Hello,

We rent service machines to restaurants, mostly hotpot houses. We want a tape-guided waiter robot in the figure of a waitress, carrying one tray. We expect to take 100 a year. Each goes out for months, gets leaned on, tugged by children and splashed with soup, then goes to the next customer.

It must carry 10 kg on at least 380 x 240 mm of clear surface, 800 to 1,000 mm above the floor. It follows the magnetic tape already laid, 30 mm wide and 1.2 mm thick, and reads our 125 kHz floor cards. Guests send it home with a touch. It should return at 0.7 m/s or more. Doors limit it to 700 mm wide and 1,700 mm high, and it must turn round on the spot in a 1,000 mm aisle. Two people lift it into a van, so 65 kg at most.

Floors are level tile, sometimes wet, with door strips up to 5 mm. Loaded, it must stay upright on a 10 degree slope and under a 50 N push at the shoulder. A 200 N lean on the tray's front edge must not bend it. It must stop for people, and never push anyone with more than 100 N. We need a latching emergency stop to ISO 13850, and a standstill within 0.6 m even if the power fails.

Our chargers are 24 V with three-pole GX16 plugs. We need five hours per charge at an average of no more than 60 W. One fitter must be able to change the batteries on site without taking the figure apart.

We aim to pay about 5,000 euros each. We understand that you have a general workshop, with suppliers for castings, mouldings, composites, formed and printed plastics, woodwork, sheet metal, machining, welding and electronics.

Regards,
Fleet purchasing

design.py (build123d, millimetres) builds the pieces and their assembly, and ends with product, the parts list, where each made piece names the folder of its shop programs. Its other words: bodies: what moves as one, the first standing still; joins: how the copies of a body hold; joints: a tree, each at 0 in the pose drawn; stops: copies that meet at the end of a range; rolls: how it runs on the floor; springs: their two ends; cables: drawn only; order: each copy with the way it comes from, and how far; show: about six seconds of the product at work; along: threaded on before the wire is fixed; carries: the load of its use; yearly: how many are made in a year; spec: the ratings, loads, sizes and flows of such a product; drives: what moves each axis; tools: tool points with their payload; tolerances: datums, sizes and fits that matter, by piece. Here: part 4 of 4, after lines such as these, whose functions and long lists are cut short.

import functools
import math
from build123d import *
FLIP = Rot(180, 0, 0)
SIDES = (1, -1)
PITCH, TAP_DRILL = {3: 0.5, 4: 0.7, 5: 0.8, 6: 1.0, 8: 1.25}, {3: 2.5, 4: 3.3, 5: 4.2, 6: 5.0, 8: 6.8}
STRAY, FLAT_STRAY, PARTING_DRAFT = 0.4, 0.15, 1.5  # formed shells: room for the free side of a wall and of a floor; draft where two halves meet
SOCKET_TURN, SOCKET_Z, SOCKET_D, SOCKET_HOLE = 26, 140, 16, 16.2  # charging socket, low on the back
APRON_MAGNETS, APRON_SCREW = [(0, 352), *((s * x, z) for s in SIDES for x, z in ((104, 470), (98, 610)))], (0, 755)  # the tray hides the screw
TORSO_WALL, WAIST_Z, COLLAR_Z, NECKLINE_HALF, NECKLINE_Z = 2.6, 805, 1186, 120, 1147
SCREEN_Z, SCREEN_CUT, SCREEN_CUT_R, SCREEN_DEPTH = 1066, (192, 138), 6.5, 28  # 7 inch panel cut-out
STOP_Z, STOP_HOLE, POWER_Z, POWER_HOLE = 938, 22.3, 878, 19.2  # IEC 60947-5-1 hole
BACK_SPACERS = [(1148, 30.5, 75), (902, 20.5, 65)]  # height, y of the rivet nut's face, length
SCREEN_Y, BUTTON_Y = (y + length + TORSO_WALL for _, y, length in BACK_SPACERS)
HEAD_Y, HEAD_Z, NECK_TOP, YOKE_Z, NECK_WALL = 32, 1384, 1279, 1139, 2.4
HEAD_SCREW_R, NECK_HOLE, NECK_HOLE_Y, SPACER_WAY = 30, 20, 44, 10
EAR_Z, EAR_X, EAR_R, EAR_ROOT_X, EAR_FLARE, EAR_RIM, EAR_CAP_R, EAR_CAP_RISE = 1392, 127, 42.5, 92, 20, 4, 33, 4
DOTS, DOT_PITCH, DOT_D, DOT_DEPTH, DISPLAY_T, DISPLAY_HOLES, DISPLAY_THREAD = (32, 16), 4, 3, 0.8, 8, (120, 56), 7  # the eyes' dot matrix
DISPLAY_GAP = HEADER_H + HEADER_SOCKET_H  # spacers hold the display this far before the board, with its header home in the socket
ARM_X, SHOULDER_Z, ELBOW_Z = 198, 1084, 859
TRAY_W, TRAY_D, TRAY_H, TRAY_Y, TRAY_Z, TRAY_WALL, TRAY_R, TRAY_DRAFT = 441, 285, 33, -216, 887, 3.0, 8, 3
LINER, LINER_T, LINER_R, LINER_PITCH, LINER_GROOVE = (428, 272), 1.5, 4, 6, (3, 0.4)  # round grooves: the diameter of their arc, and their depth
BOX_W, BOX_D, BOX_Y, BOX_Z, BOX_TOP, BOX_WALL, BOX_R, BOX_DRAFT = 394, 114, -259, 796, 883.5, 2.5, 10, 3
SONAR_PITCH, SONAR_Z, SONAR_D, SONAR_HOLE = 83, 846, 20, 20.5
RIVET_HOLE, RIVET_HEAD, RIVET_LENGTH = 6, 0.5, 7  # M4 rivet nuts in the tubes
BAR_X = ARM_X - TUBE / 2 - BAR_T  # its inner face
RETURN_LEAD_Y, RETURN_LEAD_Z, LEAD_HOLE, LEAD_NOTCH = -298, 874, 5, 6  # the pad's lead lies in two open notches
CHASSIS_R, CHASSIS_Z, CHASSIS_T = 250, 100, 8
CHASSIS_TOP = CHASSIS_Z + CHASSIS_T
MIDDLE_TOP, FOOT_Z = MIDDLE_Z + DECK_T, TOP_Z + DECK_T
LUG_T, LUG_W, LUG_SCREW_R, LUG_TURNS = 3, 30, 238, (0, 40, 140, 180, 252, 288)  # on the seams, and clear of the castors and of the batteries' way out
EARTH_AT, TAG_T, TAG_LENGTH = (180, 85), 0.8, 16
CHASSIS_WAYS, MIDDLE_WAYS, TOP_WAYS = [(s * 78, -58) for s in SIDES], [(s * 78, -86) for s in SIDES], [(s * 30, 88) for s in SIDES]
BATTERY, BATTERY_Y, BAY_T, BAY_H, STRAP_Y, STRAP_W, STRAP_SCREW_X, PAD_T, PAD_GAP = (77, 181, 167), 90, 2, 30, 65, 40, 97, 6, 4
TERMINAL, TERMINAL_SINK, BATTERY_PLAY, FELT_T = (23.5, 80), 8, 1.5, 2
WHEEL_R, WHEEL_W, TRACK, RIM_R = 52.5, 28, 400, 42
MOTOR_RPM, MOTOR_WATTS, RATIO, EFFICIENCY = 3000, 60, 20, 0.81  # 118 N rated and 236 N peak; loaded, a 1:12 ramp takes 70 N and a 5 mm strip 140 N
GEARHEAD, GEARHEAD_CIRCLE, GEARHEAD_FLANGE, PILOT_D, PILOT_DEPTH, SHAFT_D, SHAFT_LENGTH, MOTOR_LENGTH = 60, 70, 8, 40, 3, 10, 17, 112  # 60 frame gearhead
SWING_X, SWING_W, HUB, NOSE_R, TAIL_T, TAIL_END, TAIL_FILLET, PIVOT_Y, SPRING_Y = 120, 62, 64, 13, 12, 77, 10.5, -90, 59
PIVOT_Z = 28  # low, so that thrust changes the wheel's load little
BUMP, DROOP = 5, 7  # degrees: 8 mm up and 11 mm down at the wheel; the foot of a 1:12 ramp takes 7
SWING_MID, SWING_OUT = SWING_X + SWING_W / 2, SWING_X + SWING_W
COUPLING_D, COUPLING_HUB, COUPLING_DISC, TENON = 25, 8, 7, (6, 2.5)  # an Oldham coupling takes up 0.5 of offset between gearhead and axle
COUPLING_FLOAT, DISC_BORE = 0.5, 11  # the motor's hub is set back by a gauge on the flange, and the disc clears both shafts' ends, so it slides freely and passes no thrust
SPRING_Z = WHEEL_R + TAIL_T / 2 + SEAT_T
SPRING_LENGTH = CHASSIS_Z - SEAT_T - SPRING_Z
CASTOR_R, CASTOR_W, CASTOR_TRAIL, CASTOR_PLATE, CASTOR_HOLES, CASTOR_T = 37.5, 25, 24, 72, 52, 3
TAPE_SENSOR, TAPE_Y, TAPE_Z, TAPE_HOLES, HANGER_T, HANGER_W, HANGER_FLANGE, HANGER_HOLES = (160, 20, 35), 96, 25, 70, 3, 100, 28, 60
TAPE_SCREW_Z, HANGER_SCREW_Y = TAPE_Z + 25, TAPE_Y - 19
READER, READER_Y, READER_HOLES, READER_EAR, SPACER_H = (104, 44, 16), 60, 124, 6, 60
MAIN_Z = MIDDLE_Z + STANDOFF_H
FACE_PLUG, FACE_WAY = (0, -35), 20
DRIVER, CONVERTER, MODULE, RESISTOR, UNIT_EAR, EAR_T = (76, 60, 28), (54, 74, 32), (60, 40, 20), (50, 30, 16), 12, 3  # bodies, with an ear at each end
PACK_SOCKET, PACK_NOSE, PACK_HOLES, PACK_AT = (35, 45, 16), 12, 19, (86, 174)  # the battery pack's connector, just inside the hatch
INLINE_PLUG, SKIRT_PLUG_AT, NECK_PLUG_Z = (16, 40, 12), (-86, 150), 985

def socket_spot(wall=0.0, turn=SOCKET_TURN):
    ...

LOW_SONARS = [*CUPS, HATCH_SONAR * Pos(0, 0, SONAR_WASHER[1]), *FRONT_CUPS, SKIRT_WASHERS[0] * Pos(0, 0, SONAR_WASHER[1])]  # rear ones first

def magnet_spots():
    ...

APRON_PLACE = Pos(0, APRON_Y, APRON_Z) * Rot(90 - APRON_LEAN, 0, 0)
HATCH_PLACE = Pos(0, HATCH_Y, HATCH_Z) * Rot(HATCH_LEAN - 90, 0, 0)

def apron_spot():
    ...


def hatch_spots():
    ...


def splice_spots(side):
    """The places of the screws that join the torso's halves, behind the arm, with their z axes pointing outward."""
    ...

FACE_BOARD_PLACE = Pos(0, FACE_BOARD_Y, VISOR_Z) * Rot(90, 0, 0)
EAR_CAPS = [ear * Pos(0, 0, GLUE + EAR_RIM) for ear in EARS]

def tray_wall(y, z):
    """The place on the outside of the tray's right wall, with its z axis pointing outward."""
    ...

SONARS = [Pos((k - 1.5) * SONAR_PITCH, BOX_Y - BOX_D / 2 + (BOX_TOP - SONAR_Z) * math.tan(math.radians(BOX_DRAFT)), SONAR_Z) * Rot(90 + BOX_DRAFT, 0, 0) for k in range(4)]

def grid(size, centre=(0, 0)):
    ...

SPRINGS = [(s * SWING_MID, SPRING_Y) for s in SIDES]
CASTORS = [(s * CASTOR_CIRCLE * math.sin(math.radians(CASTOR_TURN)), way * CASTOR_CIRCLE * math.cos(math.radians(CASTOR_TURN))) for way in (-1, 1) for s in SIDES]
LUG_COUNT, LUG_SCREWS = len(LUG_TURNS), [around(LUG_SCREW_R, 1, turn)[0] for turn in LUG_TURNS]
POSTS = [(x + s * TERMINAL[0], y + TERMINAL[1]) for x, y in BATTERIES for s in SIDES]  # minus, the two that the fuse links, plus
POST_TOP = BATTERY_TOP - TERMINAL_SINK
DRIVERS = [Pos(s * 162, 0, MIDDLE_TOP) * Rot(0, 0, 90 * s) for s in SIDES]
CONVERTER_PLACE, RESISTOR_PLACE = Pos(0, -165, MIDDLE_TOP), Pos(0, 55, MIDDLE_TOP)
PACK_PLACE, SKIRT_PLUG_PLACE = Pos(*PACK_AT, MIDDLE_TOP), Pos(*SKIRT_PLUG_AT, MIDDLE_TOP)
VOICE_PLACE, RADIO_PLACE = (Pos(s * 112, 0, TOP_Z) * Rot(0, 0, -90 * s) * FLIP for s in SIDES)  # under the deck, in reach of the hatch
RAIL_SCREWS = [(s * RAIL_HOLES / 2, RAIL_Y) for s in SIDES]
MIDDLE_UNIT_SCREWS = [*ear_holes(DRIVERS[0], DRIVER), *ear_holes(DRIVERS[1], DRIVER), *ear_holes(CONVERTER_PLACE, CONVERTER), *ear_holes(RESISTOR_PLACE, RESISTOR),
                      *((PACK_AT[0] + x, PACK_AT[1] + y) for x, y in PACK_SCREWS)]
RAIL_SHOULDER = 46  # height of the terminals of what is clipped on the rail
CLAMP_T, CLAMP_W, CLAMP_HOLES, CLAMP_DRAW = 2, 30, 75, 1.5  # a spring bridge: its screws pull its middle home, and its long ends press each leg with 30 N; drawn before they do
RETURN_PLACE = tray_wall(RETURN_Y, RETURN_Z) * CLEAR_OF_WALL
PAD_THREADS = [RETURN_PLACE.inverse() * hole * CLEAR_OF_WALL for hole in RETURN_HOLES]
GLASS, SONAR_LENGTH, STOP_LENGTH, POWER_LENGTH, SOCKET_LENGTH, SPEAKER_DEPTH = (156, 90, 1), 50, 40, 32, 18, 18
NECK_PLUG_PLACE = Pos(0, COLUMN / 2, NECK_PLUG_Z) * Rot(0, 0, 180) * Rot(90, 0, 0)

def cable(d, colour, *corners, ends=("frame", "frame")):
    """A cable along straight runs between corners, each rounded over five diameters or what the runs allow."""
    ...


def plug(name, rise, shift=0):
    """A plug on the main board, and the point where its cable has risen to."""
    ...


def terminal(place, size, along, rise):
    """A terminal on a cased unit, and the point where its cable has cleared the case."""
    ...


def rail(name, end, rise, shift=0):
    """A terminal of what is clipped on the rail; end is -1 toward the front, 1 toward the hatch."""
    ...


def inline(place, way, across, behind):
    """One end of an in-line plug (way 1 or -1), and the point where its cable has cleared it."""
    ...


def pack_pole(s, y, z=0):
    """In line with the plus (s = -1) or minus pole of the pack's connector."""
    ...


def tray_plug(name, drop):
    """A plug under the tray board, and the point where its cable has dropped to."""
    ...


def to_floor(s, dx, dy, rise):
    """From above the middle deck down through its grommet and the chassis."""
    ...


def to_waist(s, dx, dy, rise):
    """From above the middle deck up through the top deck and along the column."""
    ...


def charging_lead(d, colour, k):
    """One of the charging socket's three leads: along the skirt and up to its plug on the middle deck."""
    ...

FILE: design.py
def harness():
    """Power leads are single cores, the others sheathed cables of several; the plugs on boards and sensors and the ferrules aren't drawn"""
    low, plug_back, socket_back = POST_TOP + 2.3, PACK_SOCKET[1] - PACK_NOSE, -PACK_SOCKET[1]
    cables = [
        *[cable(4, colour, (x, y + TAG_LENGTH, low), (x, y + far, low), (x + 12 * s, y + far, low - 40), (pack_pole(s, 0)[0], y + far, low - 40), pack_pole(s, y + far - PACK_AT[1]), pack_pole(s, plug_back))
          for colour, (x, y), s, far in (("red", POSTS[3], -1, 62), ("black", POSTS[0], 1, 56))],
        *[cable(4, colour, pack_pole(s, socket_back), pack_pole(s, socket_back - 16), pack_pole(s, socket_back - 16, rise + RAIL_SHOULDER - PACK_SOCKET[2] / 2), *rail(to, -1, rise, 4)[::-1])
          for colour, s, to, rise in (("red", -1, "breaker", 70), ("black", 1, "minus", 24))],
        cable(2.5, "green", *rail("minus", 1, 30, 6), *[(EARTH_AT[0], EARTH_AT[1] + 40, z) for z in (MIDDLE_TOP + 76, CHASSIS_TOP + 2.3)], (EARTH_AT[0], EARTH_AT[1] + TAG_LENGTH, CHASSIS_TOP + 2.3)),
        cable(4, "red", *rail("breaker", 1, 36, 4), *rail("relay", 1, 36, -6)[::-1]),
        cable(3, "red", *rail("breaker", 1, 20), *rail("sense", 1, 20, 3)[::-1]),
        *[charging_lead(*lead, k) for k, lead in enumerate(((2, "grey"), (3, "black"), (3, "red")))],
        cable(3, "red", *inline(SKIRT_PLUG_PLACE, -1, 4, 14), (SKIRT_PLUG_AT[0] + 4, SKIRT_PLUG_AT[1] - 34, MIDDLE_TOP + 66), *rail("charge", -1, 20)[::-1]),
        cable(3, "red", *rail("charge", 1, 20, -2), *rail("diode", 1, 20, 2)[::-1]), cable(3, "red", *rail("diode", -1, 20, -4), *rail("breaker", -1, 20, -3)[::-1]),
        cable(3, "black", *inline(SKIRT_PLUG_PLACE, -1, 0, 20), (SKIRT_PLUG_AT[0], SKIRT_PLUG_AT[1] - 40, MIDDLE_TOP + 96), *rail("minus", 1, 50, -6)[::-1]),
        cable(2, "grey", *inline(SKIRT_PLUG_PLACE, -1, -4, 12), (SKIRT_PLUG_AT[0] - 2, SKIRT_PLUG_AT[1] - 32, MAIN_Z + 40), (-80, 70, MAIN_Z + 70), *plug("sense", 70, -2)[::-1]),
        *[cable(3, colour, *rail(source, end, 62, shift), (-80 + 5 * k, 60, MIDDLE_TOP + 108), (-80 + 5 * k, -60, MIDDLE_TOP + 108), *terminal(CONVERTER_PLACE, CONVERTER, -18 + 6 * k, 60)[::-1])
          for k, (colour, source, end, shift) in enumerate((("red", "breaker", 1, -4), ("black", "minus", -1, -2)))],
        *[cable(2.2, colour, *terminal(CONVERTER_PLACE, CONVERTER, 3 * s, 18), *plug("supply", 41, 2 * s)[::-1]) for colour, s in (("red", -1), ("black", 1))],
        cable(4, "grey", *plug("relay", 60), *rail("relay", -1, 26, -10)[::-1]),
        cable(3, "red", *rail("relay", -1, 16, -5), *terminal(RESISTOR_PLACE, RESISTOR, -12, 46)[::-1]), cable(3, "black", *rail("minus", -1, 14, 7), *terminal(RESISTOR_PLACE, RESISTOR, 12, 44)[::-1]),
        cable(3, "grey", *plug("sense", 75, 1.5), *rail("sense", -1, 38)[::-1]),
        *[cable(4, "grey", *plug(name, 120), *terminal(place, MODULE, 15, 36)[::-1]) for name, place in (("radio", RADIO_PLACE), ("voice", VOICE_PLACE))],
        cable(4, "grey", *plug("front tape", 58), *to_floor(-1, 5, -4, 58), (-73, -62, 70), (-66, -62, TAPE_Z + 18), (-66, -TAPE_Y, TAPE_Z + 18)),
        cable(4, "grey", *plug("rear tape", 72), *to_floor(1, -5, -5, 72), (73, -63, 70), (30, -45, 60), (0, -45, 88), (0, 45, 88), (72, 78, 84), (72, 78, TAPE_Z + 18), (72, TAPE_Y, TAPE_Z + 18)),
        cable(4, "grey", *plug("reader", 85), *to_floor(1, -6, 3, 85), (72, -55, 78), (8, -42, 90), (5, 30, 92), (-20, READER_Y - 10, 80), (-20, READER_Y - 10, CHASSIS_Z - SPACER_H)),
        cable(4, "grey", *plug("screen", 95), *to_waist(1, -5, 0, 95), (28, 34, SCREEN_Z - 100), (28, 34, SCREEN_Z - 40), (28, SCREEN_Y + FLAT_STRAY - SCREEN_DEPTH, SCREEN_Z - 40)),
        cable(4, "yellow", *plug("stop", 105), *to_waist(-1, 4, 3, 105), (-28, 30, STOP_Z - 25), (-14, 28, STOP_Z), (0, 30, STOP_Z), (0, BUTTON_Y + FLAT_STRAY - STOP_LENGTH, STOP_Z)),
        cable(4, "blue", *terminal(CONVERTER_PLACE, CONVERTER, 12, 95), *to_waist(1, 0, 5, 118), (30, 32, POWER_Z - 20), (16, 30, POWER_Z), (0, 32, POWER_Z), (0, BUTTON_Y + FLAT_STRAY - POWER_LENGTH, POWER_Z)),
    ]
    for k, (s, side) in enumerate(((1, "left"), (-1, "right"))):
        x, y = CHASSIS_WAYS[k]
        outlet = (s * (SWING_X - 85), -32, WHEEL_R)
        cables += [
            cable(4, "red", *rail("relay", -1, 42 + 12 * k, 8 * k), (s * 128, 60, MIDDLE_TOP + 88), *terminal(DRIVERS[k], DRIVER, s * 26, 50)[::-1]),
            cable(4, "black", *rail("minus", -1, 34 + 14 * k, -6 * k), (s * 118, 60, MIDDLE_TOP + 80), *terminal(DRIVERS[k], DRIVER, s * 18, 44)[::-1]),
            cable(4, "grey", *plug(f"{side} driver", 45), *terminal(DRIVERS[k], DRIVER, 0, 26)[::-1]),
            cable(6, "black", *terminal(DRIVERS[k], DRIVER, -s * 26, 32), *to_floor(s, s * 4, 1, 51), (x + s * 4, y + 1, WHEEL_R), (outlet[0], y - 4, WHEEL_R), outlet, ends=("frame", f"{side} swing arm")),
            cable(4, "grey", *plug(f"{side} rear", 34), (s * 160, 150, MAIN_Z + 34), (s * 160, 150, 220), *low_lead(k)[::-1]),
            cable(4, "grey", *plug(f"{side} front", 65), (s * 188, -115, MAIN_Z + 65), (s * 188, -115, 220), *low_lead(k + 3)[::-1]),
            cable(4, "white", *terminal(VOICE_PLACE, MODULE, -8 - 10 * k, 25 + 6 * k), *to_waist(1, 5, 2 - 5 * k, 131 - 6 * k), *to_neck(4.5 * s)),
            cable(4, "white", *to_head(4.5 * s, 3 * s, 2), (3 * s, NECK_HOLE_Y + 2, EAR_Z - 40), (30 * s, HEAD_Y, EAR_Z), tuple((EAR_CAPS[k] * Pos(0, 0, -SPEAKER_DEPTH)).position)),
        ]
    # the middle rear sensor's lead has slack for lifting the hatch off; it is then unplugged at the sensor, and hangs beside the batteries' way out
    cables.append(cable(4, "grey", *plug("middle rear", 42), (122, 88, MAIN_Z + 42), (125, 186, MAIN_Z + 42), (125, 186, SOCKET_Z), (95, 223, SOCKET_Z), *low_lead(2)[::-1]))
    # the front sensors' leads are plugged in at the sensors before the skirt goes on, and at the main board through the front opening
    cables.append(cable(4, "grey", *plug("middle front", 50), (55, -212, MAIN_Z + 50), (55, -212, 220), *low_lead(5)[::-1]))
    face = (FACE_BOARD_PLACE * Pos(*FACE_PLUG)).position
    cables += [cable(4, "grey", *plug("eyes", 112), *to_waist(1, 0, -5, 112), *to_neck(0)),
               cable(4, "grey", *to_head(0, 0, -3), (0, NECK_HOLE_Y - 3, face.Z), tuple(face + Vector(0, 2, 0)))]
    arm, wrist = BAR_X - 4.5, BAR_X - 9
    cables.append(cable(5, "black", *plug("tray", 140), *to_waist(-1, -3, -3, 140), (-52, 0, SHOULDER_Z - 70), (-90, 0, SHOULDER_Z - 20), (-arm, 0, SHOULDER_Z - 20), (-arm, 0, ELBOW_Z),
                        (-wrist, BOX_Y + 80, ELBOW_Z), (-wrist, BOX_Y + 42, ELBOW_Z), (-wrist + 30, BOX_Y + 42, SONAR_Z - 16), *tray_plug("main board", 45)[::-1]))
    # each sensor's lead hangs in a loop, so that it is plugged in before the box is raised
    cables += [cable(3, "black", sonar_end(k), sonar_end(k, 18), (sonar_end(k)[0], sonar_end(k, 18)[1], BOX_Z + 12 + 4 * (k in (1, 2))), *tray_plug(f"sensor {k + 1}", 66 - 4 * (k in (1, 2)))[::-1]) for k in range(4)]
    cables.append(cable(3, "black", tuple(tray_wall(RETURN_LEAD_Y, RETURN_LEAD_Z).position), (-BAR_X + 30, RETURN_LEAD_Y, RETURN_LEAD_Z), (-BAR_X + 30, BOX_Y + 32, RETURN_LEAD_Z - 14),
                        (-60, BOX_Y + 32, SONAR_Z + 6), *tray_plug("pad", 24)[::-1]))
    return cables


def to_neck(across):
    """From the column's side to the lower end of the neck's plug."""
    end = inline(NECK_PLUG_PLACE, -1, across, 14)
    return [(38 - across, 10, STOP_Z - 50), (30 - across, end[1][1], STOP_Z - 10), *end[::-1]]


def to_head(across, dx, dy):
    """From the upper end of the neck's plug, past the shoulder plate and up through the neck."""
    y = NECK_HOLE_Y + dy
    return [*inline(NECK_PLUG_PLACE, 1, across, 15), (-14 - across, 46, SHOULDER_Z - 35), (-16 - across, 46, COLLAR_Z - 15), (dx, y, NECK_TOP - 45)]


def low_lead(k):
    """The plug of a low sensor, and the point where its cable has cleared it."""
    return [tuple((LOW_SONARS[k] * Pos(0, 0, -SONAR_LENGTH - behind)).position) for behind in (0, 30)]


def sonar_end(k, behind=0):
    return tuple((SONARS[k] * Pos(0, 0, -SONAR_LENGTH - behind)).position)


# ---------------------------------------------------------------- product

WHITE, RED, BLACK = "#f3efe6 paint", "#c8101c paint", "black plastic"
UP, DOWN, FRONT, BACK = [0, 0, 1], [0, 0, -1], [0, -1, 0], [0, 1, 0]
WHEEL_TORQUE = round(MOTOR_WATTS / (MOTOR_RPM * math.pi / 30) * RATIO * EFFICIENCY, 2)
GEARMOTOR = f"24 V {MOTOR_WATTS} W brushless DC gear motor {MOTOR_RPM} rpm, {RATIO}:1, 60 frame, lip seal, Hall encoder"
WHEEL = "drive wheel 105 x 28, polyurethane on aluminium, bore 12 with keyway"
CASTOR = "swivel castor 75 x 25, plate 72 x 72, 100 high, 60 kg"
SCREEN = "7 inch serial touch screen 12 V 4 W, cut-out 192 x 138"
STOP = "emergency stop button 22 mm, latching, 2 normally closed contacts, 250 V 5 A"
DISPLAY = "LED dot matrix module 32 x 16, 4 mm pitch, red, with its MAX7219 drivers, header VCC GND DIN CS CLK, 5 V 4 W"
HUB_OF_COUPLING = "Oldham coupling hub 25, bore 10, 7 N m"
PAD = "touch switch with blue light 12 V 0.3 W, 95 x 92"


def made(material, finish, *names, **more):
    return {name: {"folder": name.lower().replace(" ", "_"), "material": material, "finish": finish, **more} for name in names}


def standard(size, *names):
    return {name: {"bought": size} for name in names}


def unit(what, material, finish, grams, *threads):
    return {"bought": what, "material": material, "finish": finish, "grams": grams, **({"threads": list(threads)} if threads else {})}


def thread(male, d, pitch, start, end):
    return {"male": male, "d": d, "pitch": pitch, "from": [round(v, 2) for v in start], "to": [round(v, 2) for v in end]}


def panel_nut(d, pitch, height):
    return unit(f"panel nut M{d}x{pitch}", "brass", "nickel", round(d * height / 25), thread(False, d, pitch, (0, 0, 0), (0, 0, height)))


def c(name, *numbers):
    """Copies of a piece; a number may be a range."""
    return [f"{name}-{n}" for group in numbers or [1] for n in (group if isinstance(group, range) else [group])]


def first(name, count, after=0):
    return c(name, range(after + 1, after + count + 1))


def put(copies, way=None, travel=30):
    return {"put": copies, **({"from": [round(v, 4) for v in way], "travel": travel} if way else {})}


def group(name, *steps):
    return {"group": name, "steps": list(steps)}


def pairs(ones, other, how):
    return [[one, other, how] for one in ones]


def bearing(n):
    return c("Wheel bearing inner ring", n) + c("Wheel bearing outer ring", n)


def drive_unit(k, s, side):
    """The pin goes in with the tail swung clear of its spring; the buffer's screw then draws the tail up."""
    out, inward, top = [s, 0, 0], [-s, 0, 0], [0, 0, s]
    return [
        group(f"{side} axle", put(c("Axle", k)), put(bearing(k), out, 65), put(c("Bearing spacer", k), out, 55), put(bearing(k + 2), out, 45),
              put(c("Axle coupling hub", k), inward), put(c("Set screw with thread lock", k + 2), top)),
        group(f"{side} motor", put(c("Gearmotor", k) + c("Gearmotor shaft", k)), put(c("Motor coupling hub", k), out), put(c("Set screw with thread lock", k), top)),
        group(f"{side} unit", put([SWING_ARMS[k]]), put(c("Bush", k), out), put(c("Bush", k + 2), inward), put([f"@{side} axle"], out, 55), put(c("Retainer", k), out, 35),
              put(first("Retainer screw with thread lock", 4, 4 * k - 4), out), put(c("Coupling disc", k), inward), put([f"@{side} motor"], inward),
              put(first("Motor screw with thread lock", 4, 4 * k - 4), inward, 110), put(c("Key", k), top, 10), put(c("Wheel hub", k) + c("Tyre", k), out, 40), put(c("Wheel washer", k), out),
              put(c("Wheel screw with thread lock", k), out), put(c("Spring seat", k), UP)),
        put([f"@{side} unit"], DOWN, 120), put(c("Pivot pin", k), out, 85), put(c("Pivot screw with thread lock", k), out),
    ]


def arm(k, s, side):
    out = [s, 0, 0]
    return [put(c("Sleeve", k), out, 110), put(c("Sleeve screw", k), UP), put(c("Upper arm", k), DOWN, 220), put(c("Tray bar", k), DOWN, 60),
            put(first("Elbow screw with thread lock", 2, 2 * k - 2), out), put(first("Elbow pin", 2, 2 * k - 2), out),
            {"put": c("Elbow", k), "path": [[0, 0, -6], [0, 70, 0]]}, put(c(f"{side.capitalize()} forearm"), FRONT, 300)]


def normal(place):
    return list(place.z_axis.direction)


HANDS = ((1, 1, "left"), (2, -1, "right"))
SWING_ARMS = {k: f"{side.capitalize()} swing arm-1" for k, _, side in HANDS}
SWINGING = ("Retainer", "Gearmotor", "Spring seat")
TURNING = ("Axle", "Bearing spacer", "Gearmotor shaft", "Motor coupling hub", "Coupling disc", "Axle coupling hub", "Key", "Wheel hub", "Tyre", "Wheel washer", "Wheel screw with thread lock")
ON_RAIL = [copy for name in ("Charging fuse holder", "Charging diode", "Fuse holder", "Breaker", "Relay", "Minus block") for copy in c(name)]
ENDS = ((1, "front"), (2, "rear"))
FOUR = ((1, "front left"), (2, "front right"), (3, "rear left"), (4, "rear right"))
DECK_NUTS, MAGNETS = len(MIDDLE_UNIT_SCREWS + RAIL_SCREWS), range(1, len(APRON_MAGNETS) + 1)

product = {
    "name": "Restaurant waiter robot, tape-guided",
    "yearly": 100,
    "pieces": {
        **made("ABS", WHITE, "Skirt front", "Skirt back", "Hatch", "Tray", "Sensor box", "Neck", "Head back"),
        **made("ABS", WHITE, "Head front", inside="black paint"),
        **made("ABS", RED, "Apron", "Torso front", "Torso back"),
        **made("ABS", "white plastic", "Seam strip"),
        **made("PA12", "white plastic", "Waist post", "Chest post", "Left splice", "Right splice", "Head mount", "Head hoop", "Terminal cover"),
        **made("PA12", "black paint", "Visor frame"),
        **made("PA12", RED, "Sleeve", "Elbow", "Crown", "Collar"),
        **made("PA12", WHITE, "Upper arm", "Left forearm", "Right forearm", "Left sensor seat", "Right sensor seat",
               "Left front sensor seat", "Right front sensor seat"),
        **made("PA12", "#e2dfd8 paint", "Ear cap"),
        **made("acrylic", "#481014 clear", "Visor"),
        **made("mild steel S235", "dark grey paint", "Chassis", "Column", "Column foot", "Column head", "Shoulder plate", "Shoulder bar", "Arm tube", "Neck stub", "Neck post", "Neck plate"),
        **made("mild steel S235", "zinc steel", "Pivot bracket", "Retainer", "Battery bay", "Battery strap", "Battery gate", "Skirt lug", "Tray bar"),
        **made("aluminium 5052-H32", "aluminium", "Middle deck", "Top deck", "Sensor hanger", "Tray carrier", "Screen clamp", "Liner"),
        **made("aluminium 5052-H32", "black paint", "Face bracket"),
        **made("aluminium 6061-T6", "aluminium", "Left swing arm", "Right swing arm"),
        **made("free-cutting steel 11SMnPb30", "zinc steel", "Pillar", "Spring guide", "Spring seat", "Bearing spacer"),
        **made("steel C45", "blackened steel", "Axle", "Pivot pin"),
        **made("phosphor bronze", "bronze", "Bush"),
        **made("spring steel", "blackened steel", "Spring"),
        **made("FR4", "green", "Main board", "Tray board"),
        **made("FR4", "black", "Face board"),
        "Gearmotor": unit(GEARMOTOR, "steel", "dark grey paint", 1500),
        "Gearmotor shaft": unit(GEARMOTOR, "steel", "steel", 22),
        **{name: unit(HUB_OF_COUPLING, "aluminium", "aluminium", 10, thread(False, 4, PITCH[4], (-SHAFT_D / 2, 0, -COUPLING_HUB / 2), (-COUPLING_D / 2, 0, -COUPLING_HUB / 2)))
           for name in ("Motor coupling hub", "Axle coupling hub")},
        "Coupling disc": unit(f"Oldham coupling disc 25, bore {DISC_BORE}, 7 N m", "acetal (POM)", BLACK, 4),
        "Bracket pin": unit("spring pin ISO 8752 3 x 10", "spring steel", "blackened steel", 0.4),
        "Elbow pin": unit("spring pin ISO 8752 5 x 26", "spring steel", "blackened steel", 2.6),
        "Wheel hub": unit(WHEEL, "aluminium", "aluminium", 190),
        "Tyre": unit(WHEEL, "polyurethane", "#b4531f plastic", 100),
        "Key": unit("parallel key DIN 6885 A 4x4x14", "steel", "steel", 2),
        "Wheel washer": unit("washer DIN 440 M5", "steel", "zinc steel", 4),
        "Buffer washer": unit("mudguard washer 6.6 x 30 x 2", "steel", "zinc steel", 10),
        "Droop buffer": unit("rubber washer 9.6 x 30 x 4", "rubber", "black rubber", 3),
        "Castor plate": unit(CASTOR, "steel", "zinc steel", 220),
        "Castor fork": unit(CASTOR, "steel", "zinc steel", 190),
        "Castor wheel": unit(CASTOR, "polyurethane", "grey plastic", 130),
        "Tape sensor": unit("magnetic guide sensor 12 V 0.5 W, CAN, 160 long", "aluminium", "black paint", 220,
                            *[thread(False, 4, PITCH[4], (TAPE_Y, s * TAPE_HOLES / 2, TAPE_SCREW_Z), (TAPE_Y + 10, s * TAPE_HOLES / 2, TAPE_SCREW_Z)) for s in SIDES]),
        "Card reader": unit("RFID floor card reader 125 kHz, 12 V 0.8 W, serial", "ABS", BLACK, 120),
        "Reader spacer": unit("nylon spacer 4.3 x 10 x 60", "PA6", "white plastic", 4),
        "Chassis grommet": unit(f"grommet 22 x 28 for {CHASSIS_T} mm", "rubber", "black rubber", 3),
        "Deck grommet": unit("grommet 22 x 28 for 3 mm", "rubber", "black rubber", 3),
        "Carrier grommet": unit("split grommet 3.2 x 5 for 3 mm", "rubber", "black rubber", 0.1),
        "Face grommet": unit("grommet 16 x 20 for 2 mm", "rubber", "black rubber", 1),
        "Rivet nut": unit("blind rivet nut M4, small head, for a 6 mm hole", "steel", "zinc steel", 1, thread(False, 4, PITCH[4], (0, 0, RIVET_HEAD), (0, 0, -RIVET_LENGTH))),
        "Earth tag": unit("crimp ring terminal M5, 1.5 mm2", "copper", "tin", 1),
        "Battery": unit("sealed lead-acid battery 12 V 22 Ah, 181 x 77 x 167, M5 terminals", "ABS", BLACK, 6500,
                        *[thread(False, 5, PITCH[5], *[(s * TERMINAL[0], TERMINAL[1], BATTERY[2] - TERMINAL_SINK - z) for z in (0, 9)]) for s in SIDES]),
        "Pack fuse": unit("bolt-down strip fuse 32 V 23 A, M5", "copper", "tin", 4),
        "Battery tag": unit("crimp ring terminal M5, 2.5 mm2", "copper", "tin", 1),
        "Battery socket": unit("keyed battery connector, 2 poles, 50 A, fixed half", "PC", "grey plastic", 40),
        "Battery plug": unit("keyed battery connector, 2 poles, 50 A, free half", "PC", "grey plastic", 35),
        "Inline plug": unit("keyed in-line connector pair, 10 poles, 8 A, on an adhesive holder", "PA6", BLACK, 9),
        "Trunk clip": unit("self-adhesive cable clip 18", "PA6", "white plastic", 3),
        "Braking resistor": unit("aluminium-clad resistor 4.7 ohm 50 W", "aluminium", "brass", 35),
        "Strap felt": unit("self-adhesive felt strip 36 x 2", "felt", "dark grey felt", 7),
        "Battery pad": unit("self-adhesive foam strip 36 x 6", "foam", "black rubber", 4),
        "Motor driver": unit("brushless motor driver 24 V 8 A, regenerating, with current limit, ramp, PWM, direction, brake, speed pulse and current output 0 to 3 V", "aluminium", "black paint", 220),
        "Converter": unit("DC converter 24 V to 12 V 5 A with remote on-off", "aluminium", "aluminium", 280),
        "Radio module": unit("2.4 GHz serial radio module 12 V 0.5 W", "ABS", "blue plastic", 60),
        "Voice module": unit("MP3 voice module with amplifier, 12 V 2 x 3 W", "ABS", BLACK, 70),
        "Rail": unit("top-hat rail EN 60715 35 x 7.5 x 130", "steel", "zinc steel", 50),
        "Fuse holder": unit("rail clip fuse holder with 10 x 38 fuse 0.5 A", "PA6", "white plastic", 60),
        "Charging diode": unit("rail clip Schottky blocking diode 60 V 10 A", "PA6", "grey plastic", 45),
        "Charging fuse holder": unit("rail clip fuse holder with 10 x 38 fuse 6 A", "PA6", "white plastic", 60),
        "Breaker": unit("rail clip DC circuit breaker 60 V 16 A", "PA6", "white plastic", 110),
        "Relay": unit("changeover power relay 30 V 30 A, coil 12 V 0.9 W, in a rail clip socket", "PA6", "grey plastic", 95),
        "Minus block": unit("rail clip distribution block 32 A", "PA6", "blue plastic", 45),
        "Charging socket": unit("charging socket GX16, 3 poles, 7 A", "zinc", "nickel", 12, thread(True, SOCKET_D, 1, (0, 0, 0), (0, 0, -12))),
        "Socket nut": panel_nut(SOCKET_D, 1, 3),
        "Socket cap": unit("dust cap for GX16, with tether", "rubber", "black rubber", 2),
        "Eye display": unit(DISPLAY, "PBT", BLACK, 70, *[thread(False, 3, PITCH[3], (x, y, 0), (x, y, DISPLAY_THREAD)) for x, y in grid(DISPLAY_HOLES)]),
        "Display socket": unit("pin socket 1 x 5, 2.54 mm pitch, 8.5 high, 3 A", "PBT", BLACK, 0.4),
        "Display spacer": unit(f"hexagon spacer M3 x {DISPLAY_GAP:g}, male and female", "brass", "nickel", 2, thread(True, 3, PITCH[3], (0, 0, 0), (0, 0, -6)),
                               thread(False, 3, PITCH[3], (0, 0, DISPLAY_GAP), (0, 0, DISPLAY_GAP - DISPLAY_THREAD))),
        "Eye display dots": unit(DISPLAY, "acrylic", "red led", 2),
        "Ultrasonic sensor": unit("ultrasonic range sensor M20, senses from 0.03 m and ranges from 0.3 to 3 m, with plug, 12 V 0.3 W", "PBT", BLACK, 45, thread(True, SONAR_D, 1, (0, 0, 0), (0, 0, -20))),
        "Sensor nut": panel_nut(SONAR_D, 1, 4),
        "Sensor washer": unit("rubber washer 20 x 26 x 1", "rubber", "black rubber", 0.3),
        "Return pad": unit(PAD, "ABS", BLACK, 110, *[thread(False, 4, PITCH[4], *[(hole * Pos(0, 0, z)).position for z in (0, 10)]) for hole in PAD_THREADS]),
        "Return pad lens": unit(PAD, "acrylic", "#2030d8 plastic", 1),
        "Touch screen": unit(SCREEN, "ABS", BLACK, 520, *[thread(False, 4, PITCH[4], (s * CLAMP_HOLES / 2, 0, -SCREEN_DEPTH), (s * CLAMP_HOLES / 2, 0, 10 - SCREEN_DEPTH)) for s in SIDES]),
        "Touch screen glass": unit(SCREEN, "glass", "#16307a plastic", 35),
        "Emergency stop button": unit(STOP, "PA6", "yellow plastic", 35, thread(True, 22, 1, (0, 0, 0), (0, 0, -16))),
        "Emergency stop head": unit(STOP, "PA6", "red plastic", 12),
        "Stop button nut": panel_nut(22, 1, 5),
        "Power button": unit("latching push switch 19 mm with blue ring light, 24 V 3 A", "stainless steel", "stainless steel", 22, thread(True, 19, 1, (0, 0, 0), (0, 0, -16))),
        "Power button nut": panel_nut(19, 1, 3),
        **{name: unit(f"hexagon spacer M4 x {length}, male and female", "brass", "nickel", round(0.35 * length), thread(True, 4, PITCH[4], (0, 0, 0), (0, 0, -6)),
                      thread(False, 4, PITCH[4], (0, 0, length), (0, 0, length - 10))) for name, (_, _, length) in zip(("Upper spacer", "Lower spacer"), BACK_SPACERS)},
        "Speaker": unit("speaker 53 mm, 8 ohm 3 W", "steel", BLACK, 55),
        **standard("BEARING 6201", "Wheel bearing inner ring", "Wheel bearing outer ring"),
        **standard("ISO4762 M4x70", "Reader screw"),
        **standard("ISO4762 M5x12", "Wheel screw with thread lock"), **standard("ISO4762 M5x16", "Motor screw with thread lock", "Neck screw"),
        **standard("ISO4762 M6x10", "Bracket screw with thread lock", "Strap screw"),
        **standard("ISO4762 M6x12", "Shoulder screw"), **standard("ISO4762 M6x16", "Lug screw"),
        **standard("ISO4762 M8x20", "Pillar screw", "Foot screw"),
        **standard("ISO7380 M3x8", "Board screw", "Display screw"), **standard("ISO7380 M4x8", "Hatch screw", "Apron screw", "Pivot screw with thread lock"),

        **standard("ISO7380 M4x10", "Retainer screw with thread lock", "Tape sensor screw", "Deck screw", "Sleeve screw", "Box screw", "Pad screw", "Clamp screw", "Back screw", "Face bracket screw", "Post screw",
                   "Splice screw"),
        **standard("ISO7380 M5x8", "Hanger screw", "Earth screw", "Terminal screw", "Stub screw with thread lock"),
        **standard("ISO7380 M6x8", "Elbow screw with thread lock", "Gate screw", "Castor screw with thread lock"), **standard("ISO7380 M6x10", "Carrier screw"),
        **standard("ISO7380 M6x12", "Buffer screw with thread lock"), **standard("ISO7380 M6x16", "Guide screw with thread lock"),
        **standard("ISO10642 M4x10", "Tray screw"), **standard("ISO4026 M4x8", "Set screw with thread lock"),
        **standard("MAGNET 8x1", "Apron magnet"), **standard("MAGNET 12x3", "Skirt magnet"),
        **standard("ROD M8x35", "Pillar stud"), **standard("ISO7040 M8", "Foot nut"), **standard("CLINCH M4", "Deck nut", "Carrier nut"), **standard("CLINCH M6", "Lug nut"),
        **standard("STANDOFF M3x12", "Standoff"), **standard("FOOT 20x7", "Bump stop"),
        **standard("INSERT M4x4", "Hatch insert", "Apron insert"), **standard("INSERT M4x8", "Post insert", "Splice insert", "Mount insert"), **standard("INSERT M5x8", "Neck insert"),
    },
    "bodies": {
        "frame": c("Chassis"),
        **{f"{side} swing arm": [SWING_ARMS[k]] + [copy for name in SWINGING for copy in c(name, k)] + c("Bush", k, k + 2) + c("Wheel bearing outer ring", k, k + 2)
           + first("Retainer screw with thread lock", 4, 4 * k - 4) + first("Motor screw with thread lock", 4, 4 * k - 4)
           for k, _, side in HANDS},
        **{f"{side} wheel": [copy for name in TURNING for copy in c(name, k)] + c("Wheel bearing inner ring", k, k + 2) + c("Set screw with thread lock", k, k + 2) for k, _, side in HANDS},
        **{f"{end} castor fork": c("Castor fork", k) for k, end in FOUR},
        **{f"{end} castor wheel": c("Castor wheel", k) for k, end in FOUR},
    },
    "joins": [
        # MIG welds: 3 mm fillets, along both sides of the shoulder bar; its mitres are butt welds
        *pairs(c("Column foot") + c("Column head"), "Column-1", "weld"),
        *pairs(c("Shoulder plate") + c("Arm tube", 1, 2), "Shoulder bar-1", "weld"),
        ["Neck stub-1", "Shoulder plate-1", "weld"], ["Neck plate-1", "Neck post-1", "weld"],
        *[[pin, piece, "press"] for k in (1, 2) for pin in first("Bracket pin", 2, 2 * k - 2) for piece in ("Chassis-1", f"Pivot bracket-{k}")],
        *[[pin, f"{piece}-{k}", "press"] for k in (1, 2) for pin in first("Elbow pin", 2, 2 * k - 2) for piece in ("Arm tube", "Tray bar")],
        ["Battery plug-1", "Battery socket-1", "press"], ["Socket cap-1", "Charging socket-1", "press"],
        *[[bush, SWING_ARMS[k], "press"] for k in (1, 2) for bush in c("Bush", k, k + 2)],
        *[[ring, f"Axle-{k}", "press"] for k in (1, 2) for ring in c("Wheel bearing inner ring", k, k + 2)],
        *pairs(first("Deck nut", DECK_NUTS) + first("Standoff", 4), "Middle deck-1", "press"),
        *pairs(first("Deck nut", 4, DECK_NUTS), "Top deck-1", "press"),
        *[[f"Lug nut-{k + 1}", f"Skirt lug-{k + 1}", "press"] for k in range(LUG_COUNT)],
        # rivet nuts are upset behind the tube's wall
        *pairs(c("Rivet nut", 1, 2), "Shoulder bar-1", "crimp"), ["Rivet nut-3", "Neck post-1", "crimp"], ["Rivet nut-4", "Column-1", "crimp"],
        *pairs(first("Carrier nut", 8) + first("Standoff", 4, 8), "Tray carrier-1", "press"),
        *pairs(first("Hatch insert", 4), "Skirt back-1", "press"), ["Post insert-1", "Waist post-1", "press"], ["Post insert-2", "Chest post-1", "press"],
        ["Apron insert-1", "Skirt front-1", "press"], *pairs(c("Splice insert", 1, 2), "Left splice-1", "press"), *pairs(c("Splice insert", 3, 4), "Right splice-1", "press"),
        *pairs(first("Neck insert", 3) + c("Mount insert", 1, 2), "Head mount-1", "press"),
        *pairs(first("Standoff", 4, 4), "Face bracket-1", "press"), ["Display socket-1", "Face board-1", "solder"],
        # the rail's units snap on with their own spring clips
        *pairs(ON_RAIL, "Rail-1", "clamp"),
        # bump stops, pad and felt are self-adhesive, and the visor sits on adhesive tape
        *pairs(c("Bump stop", 1, 2), "Chassis-1", "glue"), ["Battery pad-1", "Battery gate-1", "glue"], ["Strap felt-1", "Battery strap-1", "glue"], ["Visor-1", "Visor frame-1", "glue"],
        ["Inline plug-1", "Middle deck-1", "glue"], *pairs(c("Inline plug", 2) + first("Trunk clip", 4), "Column-1", "glue"),
        # the two batteries are taped together as one pack, and their cover is taped on
        ["Battery-2", "Battery-1", "glue"], *pairs(c("Battery", 1, 2), "Terminal cover-1", "glue"),
        *[join for k in MAGNETS for join in ([f"Skirt magnet-{k}", "Skirt front-1", "glue"], [f"Apron magnet-{k}", "Apron-1", "glue"], [f"Apron magnet-{k}", f"Skirt magnet-{k}", "magnet"])],
        # the shells are bonded with methacrylate, lugs and collar with polyurethane; elbows, forearms, ear caps and speakers with silicone, which peels off for service
        *pairs(c("Skirt back") + c("Seam strip", 1, 2) + c("Skirt lug", 1, 4, 5, 6), "Skirt front-1", "glue"), *pairs(c("Seam strip", 1, 2) + c("Skirt lug", 1, 2, 3, 4), "Skirt back-1", "glue"),
        *pairs(c("Left sensor seat") + c("Right sensor seat"), "Skirt back-1", "glue"),
        *pairs(c("Left front sensor seat") + c("Right front sensor seat"), "Skirt front-1", "glue"),
        *pairs(c("Waist post") + c("Chest post") + c("Left splice") + c("Right splice"), "Torso front-1", "glue"), ["Collar-1", "Neck-1", "glue"],
        *pairs(c("Head back") + c("Crown") + c("Visor frame") + c("Head mount") + c("Head hoop") + c("Ear cap", 1, 2), "Head front-1", "glue"),
        *pairs(c("Crown") + c("Head mount") + c("Head hoop"), "Head back-1", "glue"), ["Head hoop-1", "Head mount-1", "glue"],
        *[join for k, _, side in HANDS for join in ([f"Speaker-{k}", f"Ear cap-{k}", "glue"], [f"Upper arm-{k}", f"Sleeve-{k}", "glue"],
                                                    [f"Elbow-{k}", f"Upper arm-{k}", "glue"], [f"{side.capitalize()} forearm-1", f"Elbow-{k}", "glue"])],
        # the liner lifts out for washing; the tray's screws under it are bedded in food-grade silicone, which isn't drawn
        ["Liner-1", "Tray-1", "rests"],
    ],
    "joints": [
        *[{"name": f"{side} springing", "type": "hinge", "on": "frame", "moves": f"{side} swing arm", "at": [s * SWING_MID, PIVOT_Y, PIVOT_Z], "axis": [1, 0, 0],
           "range": [-DROOP, BUMP]} for _, s, side in HANDS],
        *[{"name": f"{side} wheel", "type": "hinge", "on": f"{side} swing arm", "moves": f"{side} wheel", "at": [s * TRACK / 2, 0, WHEEL_R], "axis": [1, 0, 0]} for _, s, side in HANDS],
        *[{"name": f"{end} swivel", "type": "hinge", "on": "frame", "moves": f"{end} castor fork", "at": [*CASTORS[k - 1], CHASSIS_Z - 12], "axis": UP} for k, end in FOUR],
        *[{"name": f"{end} castor wheel", "type": "hinge", "on": f"{end} castor fork", "moves": f"{end} castor wheel", "at": [CASTORS[k - 1][0], CASTORS[k - 1][1] + CASTOR_TRAIL, CASTOR_R],
           "axis": [1, 0, 0]} for k, end in FOUR],
    ],
    "stops": [{"joint": f"{side} springing", "at": angle, "between": [SWING_ARMS[k], f"{stop}-{k}"]} for k, _, side in HANDS for angle, stop in ((BUMP, "Bump stop"), (-DROOP, "Droop buffer"))],
    "springs": [{"copy": f"Spring-{k}", "from": [f"{side} swing arm", [*SPRINGS[k - 1], SPRING_Z]], "to": ["frame", [*SPRINGS[k - 1], SPRING_Z + SPRING_LENGTH]]} for k, _, side in HANDS],
    "drives": [{"joint": f"{side} wheel", "by": [f"Gearmotor-{k}", f"Gearmotor shaft-{k}"], "rated": WHEEL_TORQUE, "peak": 2 * WHEEL_TORQUE, "speed": MOTOR_RPM / RATIO * 6, "brake": False}
               for k, _, side in HANDS],
    "rolls": {"along": FRONT, "wheels": [*[[f"{side} wheel", f"Tyre-{k}"] for k, _, side in HANDS], *[[f"{end} castor wheel", f"Castor wheel-{k}"] for k, end in FOUR]]},
    "tools": [{"on": "Liner-1", "at": [0, TRAY_Y, TRAY_Z + TRAY_WALL + LINER_T], "payload_kg": 10}],
    "carries": [{"on": ["Liner-1"], "newtons": 100}],
    # Supply rails, and what each part hangs on
    #   24 V: a pack of two batteries with a 23 A fuse as their series link, wired and covered on the bench; keyed plug, then the 16 A breaker
    #   charging: the socket's plus goes through a 6 A fuse and a blocking diode to the breaker's inlet, so its capped pins are dead without a charger;
    #       the charger's own third pole tells the main board, which then blocks driving
    #   battery sense: from the breaker's outlet through a 0.5 A fuse
    #   24 V, 14 A at peak, on the relay's common contact: both motor drivers; each feeds its gearmotor and reads its Hall encoder by one 6 mm cable
    #   12 V, 5 A from the converter, which the power button switches: main board, and through its 2.5 A fuse and plugs the screen, eyes, sensors, radio and voice
    #   5 V and 3.3 V, 0.1 A, made on the main board: microcontroller and CAN; 5 V, 0.8 A, made on the face board: eye display; the firmware is no part of this design
    #   minus: one block on the rail for all returns, tied to a masked earth point on the chassis
    #   stop button: one normally closed contact in series with the relay's coil, so it cuts both drivers and leaves the logic on;
    #       a second one tells the main board, which brakes both drivers should the relay weld
    #   stopping without power: the dropped relay's rest contact lays the braking resistor across both drivers, and the motors feed it through their bridges' diodes,
    #       3.2 A and 87 N from top speed. Loaded, it stands after 0.37 m, and after 0.1 m from serving speed. Like its kind it has no holding brake:
    #       it works on level floors, and staff push it aside slowly
    #   tape sensors: CAN plugs; card reader, screen, radio and eyes: serial plugs; speakers: the voice module; six low ultrasonic sensors: a plug each
    #   the tray's four ultrasonic sensors and the return pad: a plug each on the tray board, whose lead has a plug at both ends and draws through the right arm
    #   the head's and the charging socket's leads part at in-line plugs
    #   plugs that fit one another have supply and return on the same pins: the main board's inlet is a JST VH,
    #       and the stop button, the relay's coil and the 24 V sense lead have JST PH of four, two and three poles
    #   stop on contact: each driver's current output goes to an analogue input of the main board. Running takes 14 N, and 33 N on the drivers' ramp of 0.3 m/s2;
    #       60 N (3.4 A) for 0.2 s, or 85 N while the castors come round, brakes both drives before the tyres slip on tile at 105 N.
    #       Strips have bevels, which take at most 50 N, so no floor card raises the limit
    "cables": harness(),
    "order": [
        put(c("Chassis")), put(c("Chassis grommet", 1, 2), UP), put(first("Bracket pin", 4), DOWN), put(c("Pivot bracket", 1, 2) + c("Spring guide", 1, 2) + c("Bump stop", 1, 2), DOWN),
        put(first("Bracket screw with thread lock", 8), DOWN, 70), put(c("Guide screw with thread lock", 1, 2), UP), put(c("Spring", 1, 2), DOWN, 80),
        *[step for hand in HANDS for step in drive_unit(*hand)],
        put(c("Droop buffer", 1, 2), DOWN), put(c("Buffer washer", 1, 2), DOWN), put(c("Buffer screw with thread lock", 1, 2), DOWN),
        *[put(c("Castor plate", k) + c("Castor fork", k) + c("Castor wheel", k), DOWN) for k, _ in FOUR], put(first("Castor screw with thread lock", 16), DOWN, 100),
        put(first("Pillar", 4), UP), put(first("Pillar screw", 4), DOWN, 100),
        *[step for k, end in ENDS for step in (
            group(f"{end} tape sensor", put(c("Sensor hanger", k)), put(c("Tape sensor", k), FRONT if k == 1 else BACK), put(first("Tape sensor screw", 2, 2 * k - 2), BACK if k == 1 else FRONT)),
            put([f"@{end} tape sensor"], DOWN, 100))],
        put(first("Hanger screw", 4), DOWN, 100), put(c("Reader spacer", 1, 2), DOWN, 100), put(c("Card reader"), DOWN, 50), put(c("Reader screw", 1, 2), DOWN, 80),
        put(c("Earth tag"), UP), put(c("Earth screw"), UP), put(c("Battery bay"), UP, 200),
        group("strap", put(c("Battery strap")), put(c("Strap felt"), DOWN, 180)), put(["@strap"], UP, 200), put(c("Strap screw", 1, 2), UP, 190),
        put(first("Pillar stud", 4), UP),
        group("middle deck", put(c("Middle deck")), put(first("Deck nut", DECK_NUTS) + first("Standoff", 4), DOWN), put(first("Deck grommet", 2), UP),
              put(c("Motor driver", 1, 2) + c("Converter") + c("Braking resistor") + c("Battery socket") + c("Inline plug") + c("Rail") + c("Main board"), UP),
              put(first("Deck screw", DECK_NUTS) + first("Board screw", 4), UP, 40), put(ON_RAIL, UP)),
        put(["@middle deck"], UP, 40), put(first("Pillar", 4, 4), UP, 100),
        group("column", put(c("Column foot")), put(c("Column"), UP), put(c("Column head"), UP), put(c("Rivet nut", 4) + c("Inline plug", 2), BACK),
              put(c("Trunk clip", 1, 2), [1, 0, 0]), put(c("Trunk clip", 3, 4), [-1, 0, 0])),
        group("top deck", put(c("Top deck")), put(first("Deck nut", 4, DECK_NUTS), UP), put(first("Deck grommet", 2, 2), UP), put(["@column"], UP), put(first("Foot screw", 4), UP),
              put(first("Foot nut", 4), DOWN), put(c("Radio module") + c("Voice module"), DOWN), put(first("Deck screw", 4, DECK_NUTS), DOWN)),
        put(["@top deck"], UP), put(first("Pillar screw", 4, 4), UP),
        group("pack", put(c("Battery")), put(c("Battery", 2), [-1, 0, 0]), put(c("Pack fuse") + c("Battery tag", 1, 2), UP), put(first("Terminal screw", 4), UP), put(c("Terminal cover"), UP)),
        put(["@pack"], BACK, 260), group("gate", put(c("Battery gate")), put(c("Battery pad"), FRONT)),
        {"put": ["@gate"], "path": [[0, 0, 10], [0, 100, 0]]}, put(c("Gate screw", 1, 2), UP, 60), put(c("Battery plug"), BACK),
        *[group(f"lug {k + 1}", put(c("Skirt lug", k + 1)), put(c("Lug nut", k + 1), UP)) for k in range(LUG_COUNT)],
        group("rear half", put(c("Skirt back")), put(c("Left sensor seat") + c("Right sensor seat"), FRONT, 60), put(c("Ultrasonic sensor", 5, 6), BACK, 80), put(c("Sensor nut", 5, 6), FRONT, 60)),
        group("skirt", put(c("Skirt front")), put(c("Left front sensor seat") + c("Right front sensor seat"), BACK, 60), put(c("Sensor washer", 3), FRONT),
              put(c("Ultrasonic sensor", 8, 9, 10), FRONT, 80), put(c("Sensor washer", 4), BACK, 60), put(c("Sensor nut", 8, 9, 10), BACK, 60),
              put(c("Seam strip", 1, 2), BACK), put(["@rear half"], BACK),
              *[put([f"@lug {k + 1}"], [-x / LUG_SCREW_R, -y / LUG_SCREW_R, 0]) for k, (x, y) in enumerate(LUG_SCREWS)],
              *[put(c("Hatch insert", k + 1), normal(spot)) for k, spot in enumerate(hatch_spots())], put(c("Apron insert"), normal(apron_spot())),
              *[put(c("Skirt magnet", k), normal(spot)) for k, spot in zip(MAGNETS, magnet_spots())],
              put(c("Charging socket"), normal(socket_spot())), put(c("Socket nut"), normal(socket_spot() * FLIP)), put(c("Socket cap"), normal(socket_spot()))),
        put(["@skirt"], UP, 1050), put(first("Lug screw", LUG_COUNT), DOWN, 100),
        group("apron", put(c("Apron")), *[put(c("Apron magnet", k), normal(spot * FLIP), 10) for k, spot in zip(MAGNETS, magnet_spots())]),
        put(["@apron"], normal(APRON_PLACE), 100), put(c("Apron screw"), normal(apron_spot())),
        group("shoulders", put(c("Shoulder bar")), put(c("Arm tube", 1, 2) + c("Shoulder plate"), DOWN), put(c("Neck stub"), UP), put(c("Rivet nut", 1, 2), UP)),
        put(["@shoulders"], UP), put(first("Shoulder screw", 4), DOWN),
        *[step for hand in HANDS for step in arm(*hand)],
        *[group(f"{side} ear", put(c("Ear cap", k)), put(c("Speaker", k), [-s, 0, 0])) for k, s, side in HANDS],
        group("display", put(c("Eye display") + c("Eye display dots")), put(first("Display spacer", 4), BACK)),
        group("eyes", put(c("Face board")), put(c("Display socket"), FRONT), put(["@display"], FRONT), put(first("Display screw", 4), BACK)),
        group("face", put(c("Face bracket")), put(first("Standoff", 4, 4), BACK), put(c("Face grommet"), FRONT), put(["@eyes"], FRONT), put(first("Board screw", 4, 4), FRONT)),
        group("mount", put(c("Head mount")), put(first("Neck insert", 3), DOWN), put(c("Mount insert", 1, 2), UP), put(["@face"], UP), put(c("Face bracket screw", 1, 2), UP, 140),
              {"put": c("Head hoop"), "path": [[0, 0, 2], [0, 80, 0]]}),
        group("head", put(c("Head front")), put(c("Visor frame"), BACK, 110), put(c("Visor"), FRONT), put(["@mount"], BACK, 80), put(c("Head back"), BACK, 60), put(c("Crown"), UP, 50),
              *[put([f"@{side} ear"], [s, 0, 0]) for _, s, side in HANDS]),
        group("head and neck", put(c("Neck post")), put(c("Neck plate"), UP), put(c("Rivet nut", 3), BACK), put(c("Neck"), UP, 145), put(c("Collar"), UP, 145), put(["@head"], UP),
              put(first("Neck screw", 3), DOWN, 180)),
        put(["@head and neck"], UP, 60), put(c("Stub screw with thread lock", 1, 2), BACK),
        *[group(f"{side} splice", put(c(f"{side.capitalize()} splice")), *[put(c("Splice insert", n), normal(spot)) for n, spot in enumerate(splice_spots(s), 2 * k - 1)]) for k, s, side in HANDS],
        group("chest", put(c("Torso front")), put(c("Waist post") + c("Chest post"), BACK, 100), put(c("Post insert", 1, 2), BACK), put(["@left splice"], BACK), put(["@right splice"], BACK)),
        {"put": ["@chest"], "path": [[0, -150, 0], [0, 0, 400]]}, put(c("Post screw", 1, 2) + c("Upper spacer") + c("Lower spacer"), BACK, 60),
        group("back", put(c("Torso back")), put(c("Touch screen") + c("Touch screen glass"), BACK, 40), put(c("Screen clamp"), FRONT, 110), put(c("Clamp screw", 1, 2), FRONT, 90),
              put(c("Emergency stop button") + c("Emergency stop head"), BACK, 50), put(c("Power button"), BACK, 40), put(c("Stop button nut") + c("Power button nut"), FRONT, 90)),
        put(["@back"], BACK, 120), put(c("Back screw", 1, 2), BACK), *[put(c("Splice screw", k), normal(spot)) for k, spot in enumerate(splice_spots(1) + splice_spots(-1), 1)],
        group("carrier", put(c("Tray carrier")), put(first("Carrier nut", 4), DOWN, 10), put(first("Carrier nut", 4, 4), UP, 10), put(c("Carrier grommet"), FRONT),
              put(first("Standoff", 4, 8), UP), put(c("Tray board"), DOWN), put(first("Board screw", 4, 8), DOWN)),
        put(["@carrier"], FRONT, 230), put(c("Carrier screw", 1, 2), [-1, 0, 0]), put(c("Carrier screw", 3, 4), [1, 0, 0]),
        group("tray", put(c("Tray")), put(c("Return pad") + c("Return pad lens"), normal(RETURN_PLACE)), put(c("Pad screw", 1, 2), normal(RETURN_PLACE * FLIP))),
        put(["@tray"], FRONT, 330), put(first("Tray screw", 4), UP), put(c("Liner"), UP, 45),
        group("sensor box", put(c("Sensor box")), put(first("Ultrasonic sensor", 4), normal(SONARS[0]), 60), put(first("Sensor nut", 4), normal(SONARS[0] * FLIP), 50)),
        put(["@sensor box"], DOWN, 95), put(first("Box screw", 4), DOWN),
        group("hatch", put(c("Hatch")), put(c("Sensor washer"), BACK), put(c("Ultrasonic sensor", 7), BACK, 60), put(c("Sensor washer", 2), FRONT, 60), put(c("Sensor nut", 7), FRONT, 60)),
        put(["@hatch"], normal(HATCH_PLACE), 70), *[put(c("Hatch screw", k + 1), normal(spot)) for k, spot in enumerate(hatch_spots())],
    ],
    "show": [
        {"light": True, "seconds": 0.5},
        {"move": {"roll": 300}, "seconds": 1},
        {"move": {"roll": 400, "left springing": 3, "right springing": 3}, "seconds": 0.35, "steady": True},
        {"move": {"roll": 500, "left springing": 0, "right springing": 0}, "seconds": 0.35, "steady": True},
        {"move": {"roll": 800}, "seconds": 1},
        {"move": {"roll": 800}, "seconds": 0.5},
        {"move": {"roll": 700, **{f"{end} swivel": 180 * (-1) ** k for k, end in FOUR}}, "seconds": 1},
        {"move": {"roll": 0}, "seconds": 1.8},
    ],
    "spec": {"grams": 55000,
             "size": [600, None, 1500], "volts": 24, "watts": 60, "run_hours": 5, "use": "indoor"},
    # the pins' holes are reamed through both pieces, clamped square in a jig
    "tolerances": {"together": [["Pivot bracket", "Chassis"], ["Tray bar", "Arm tube"]]},
}
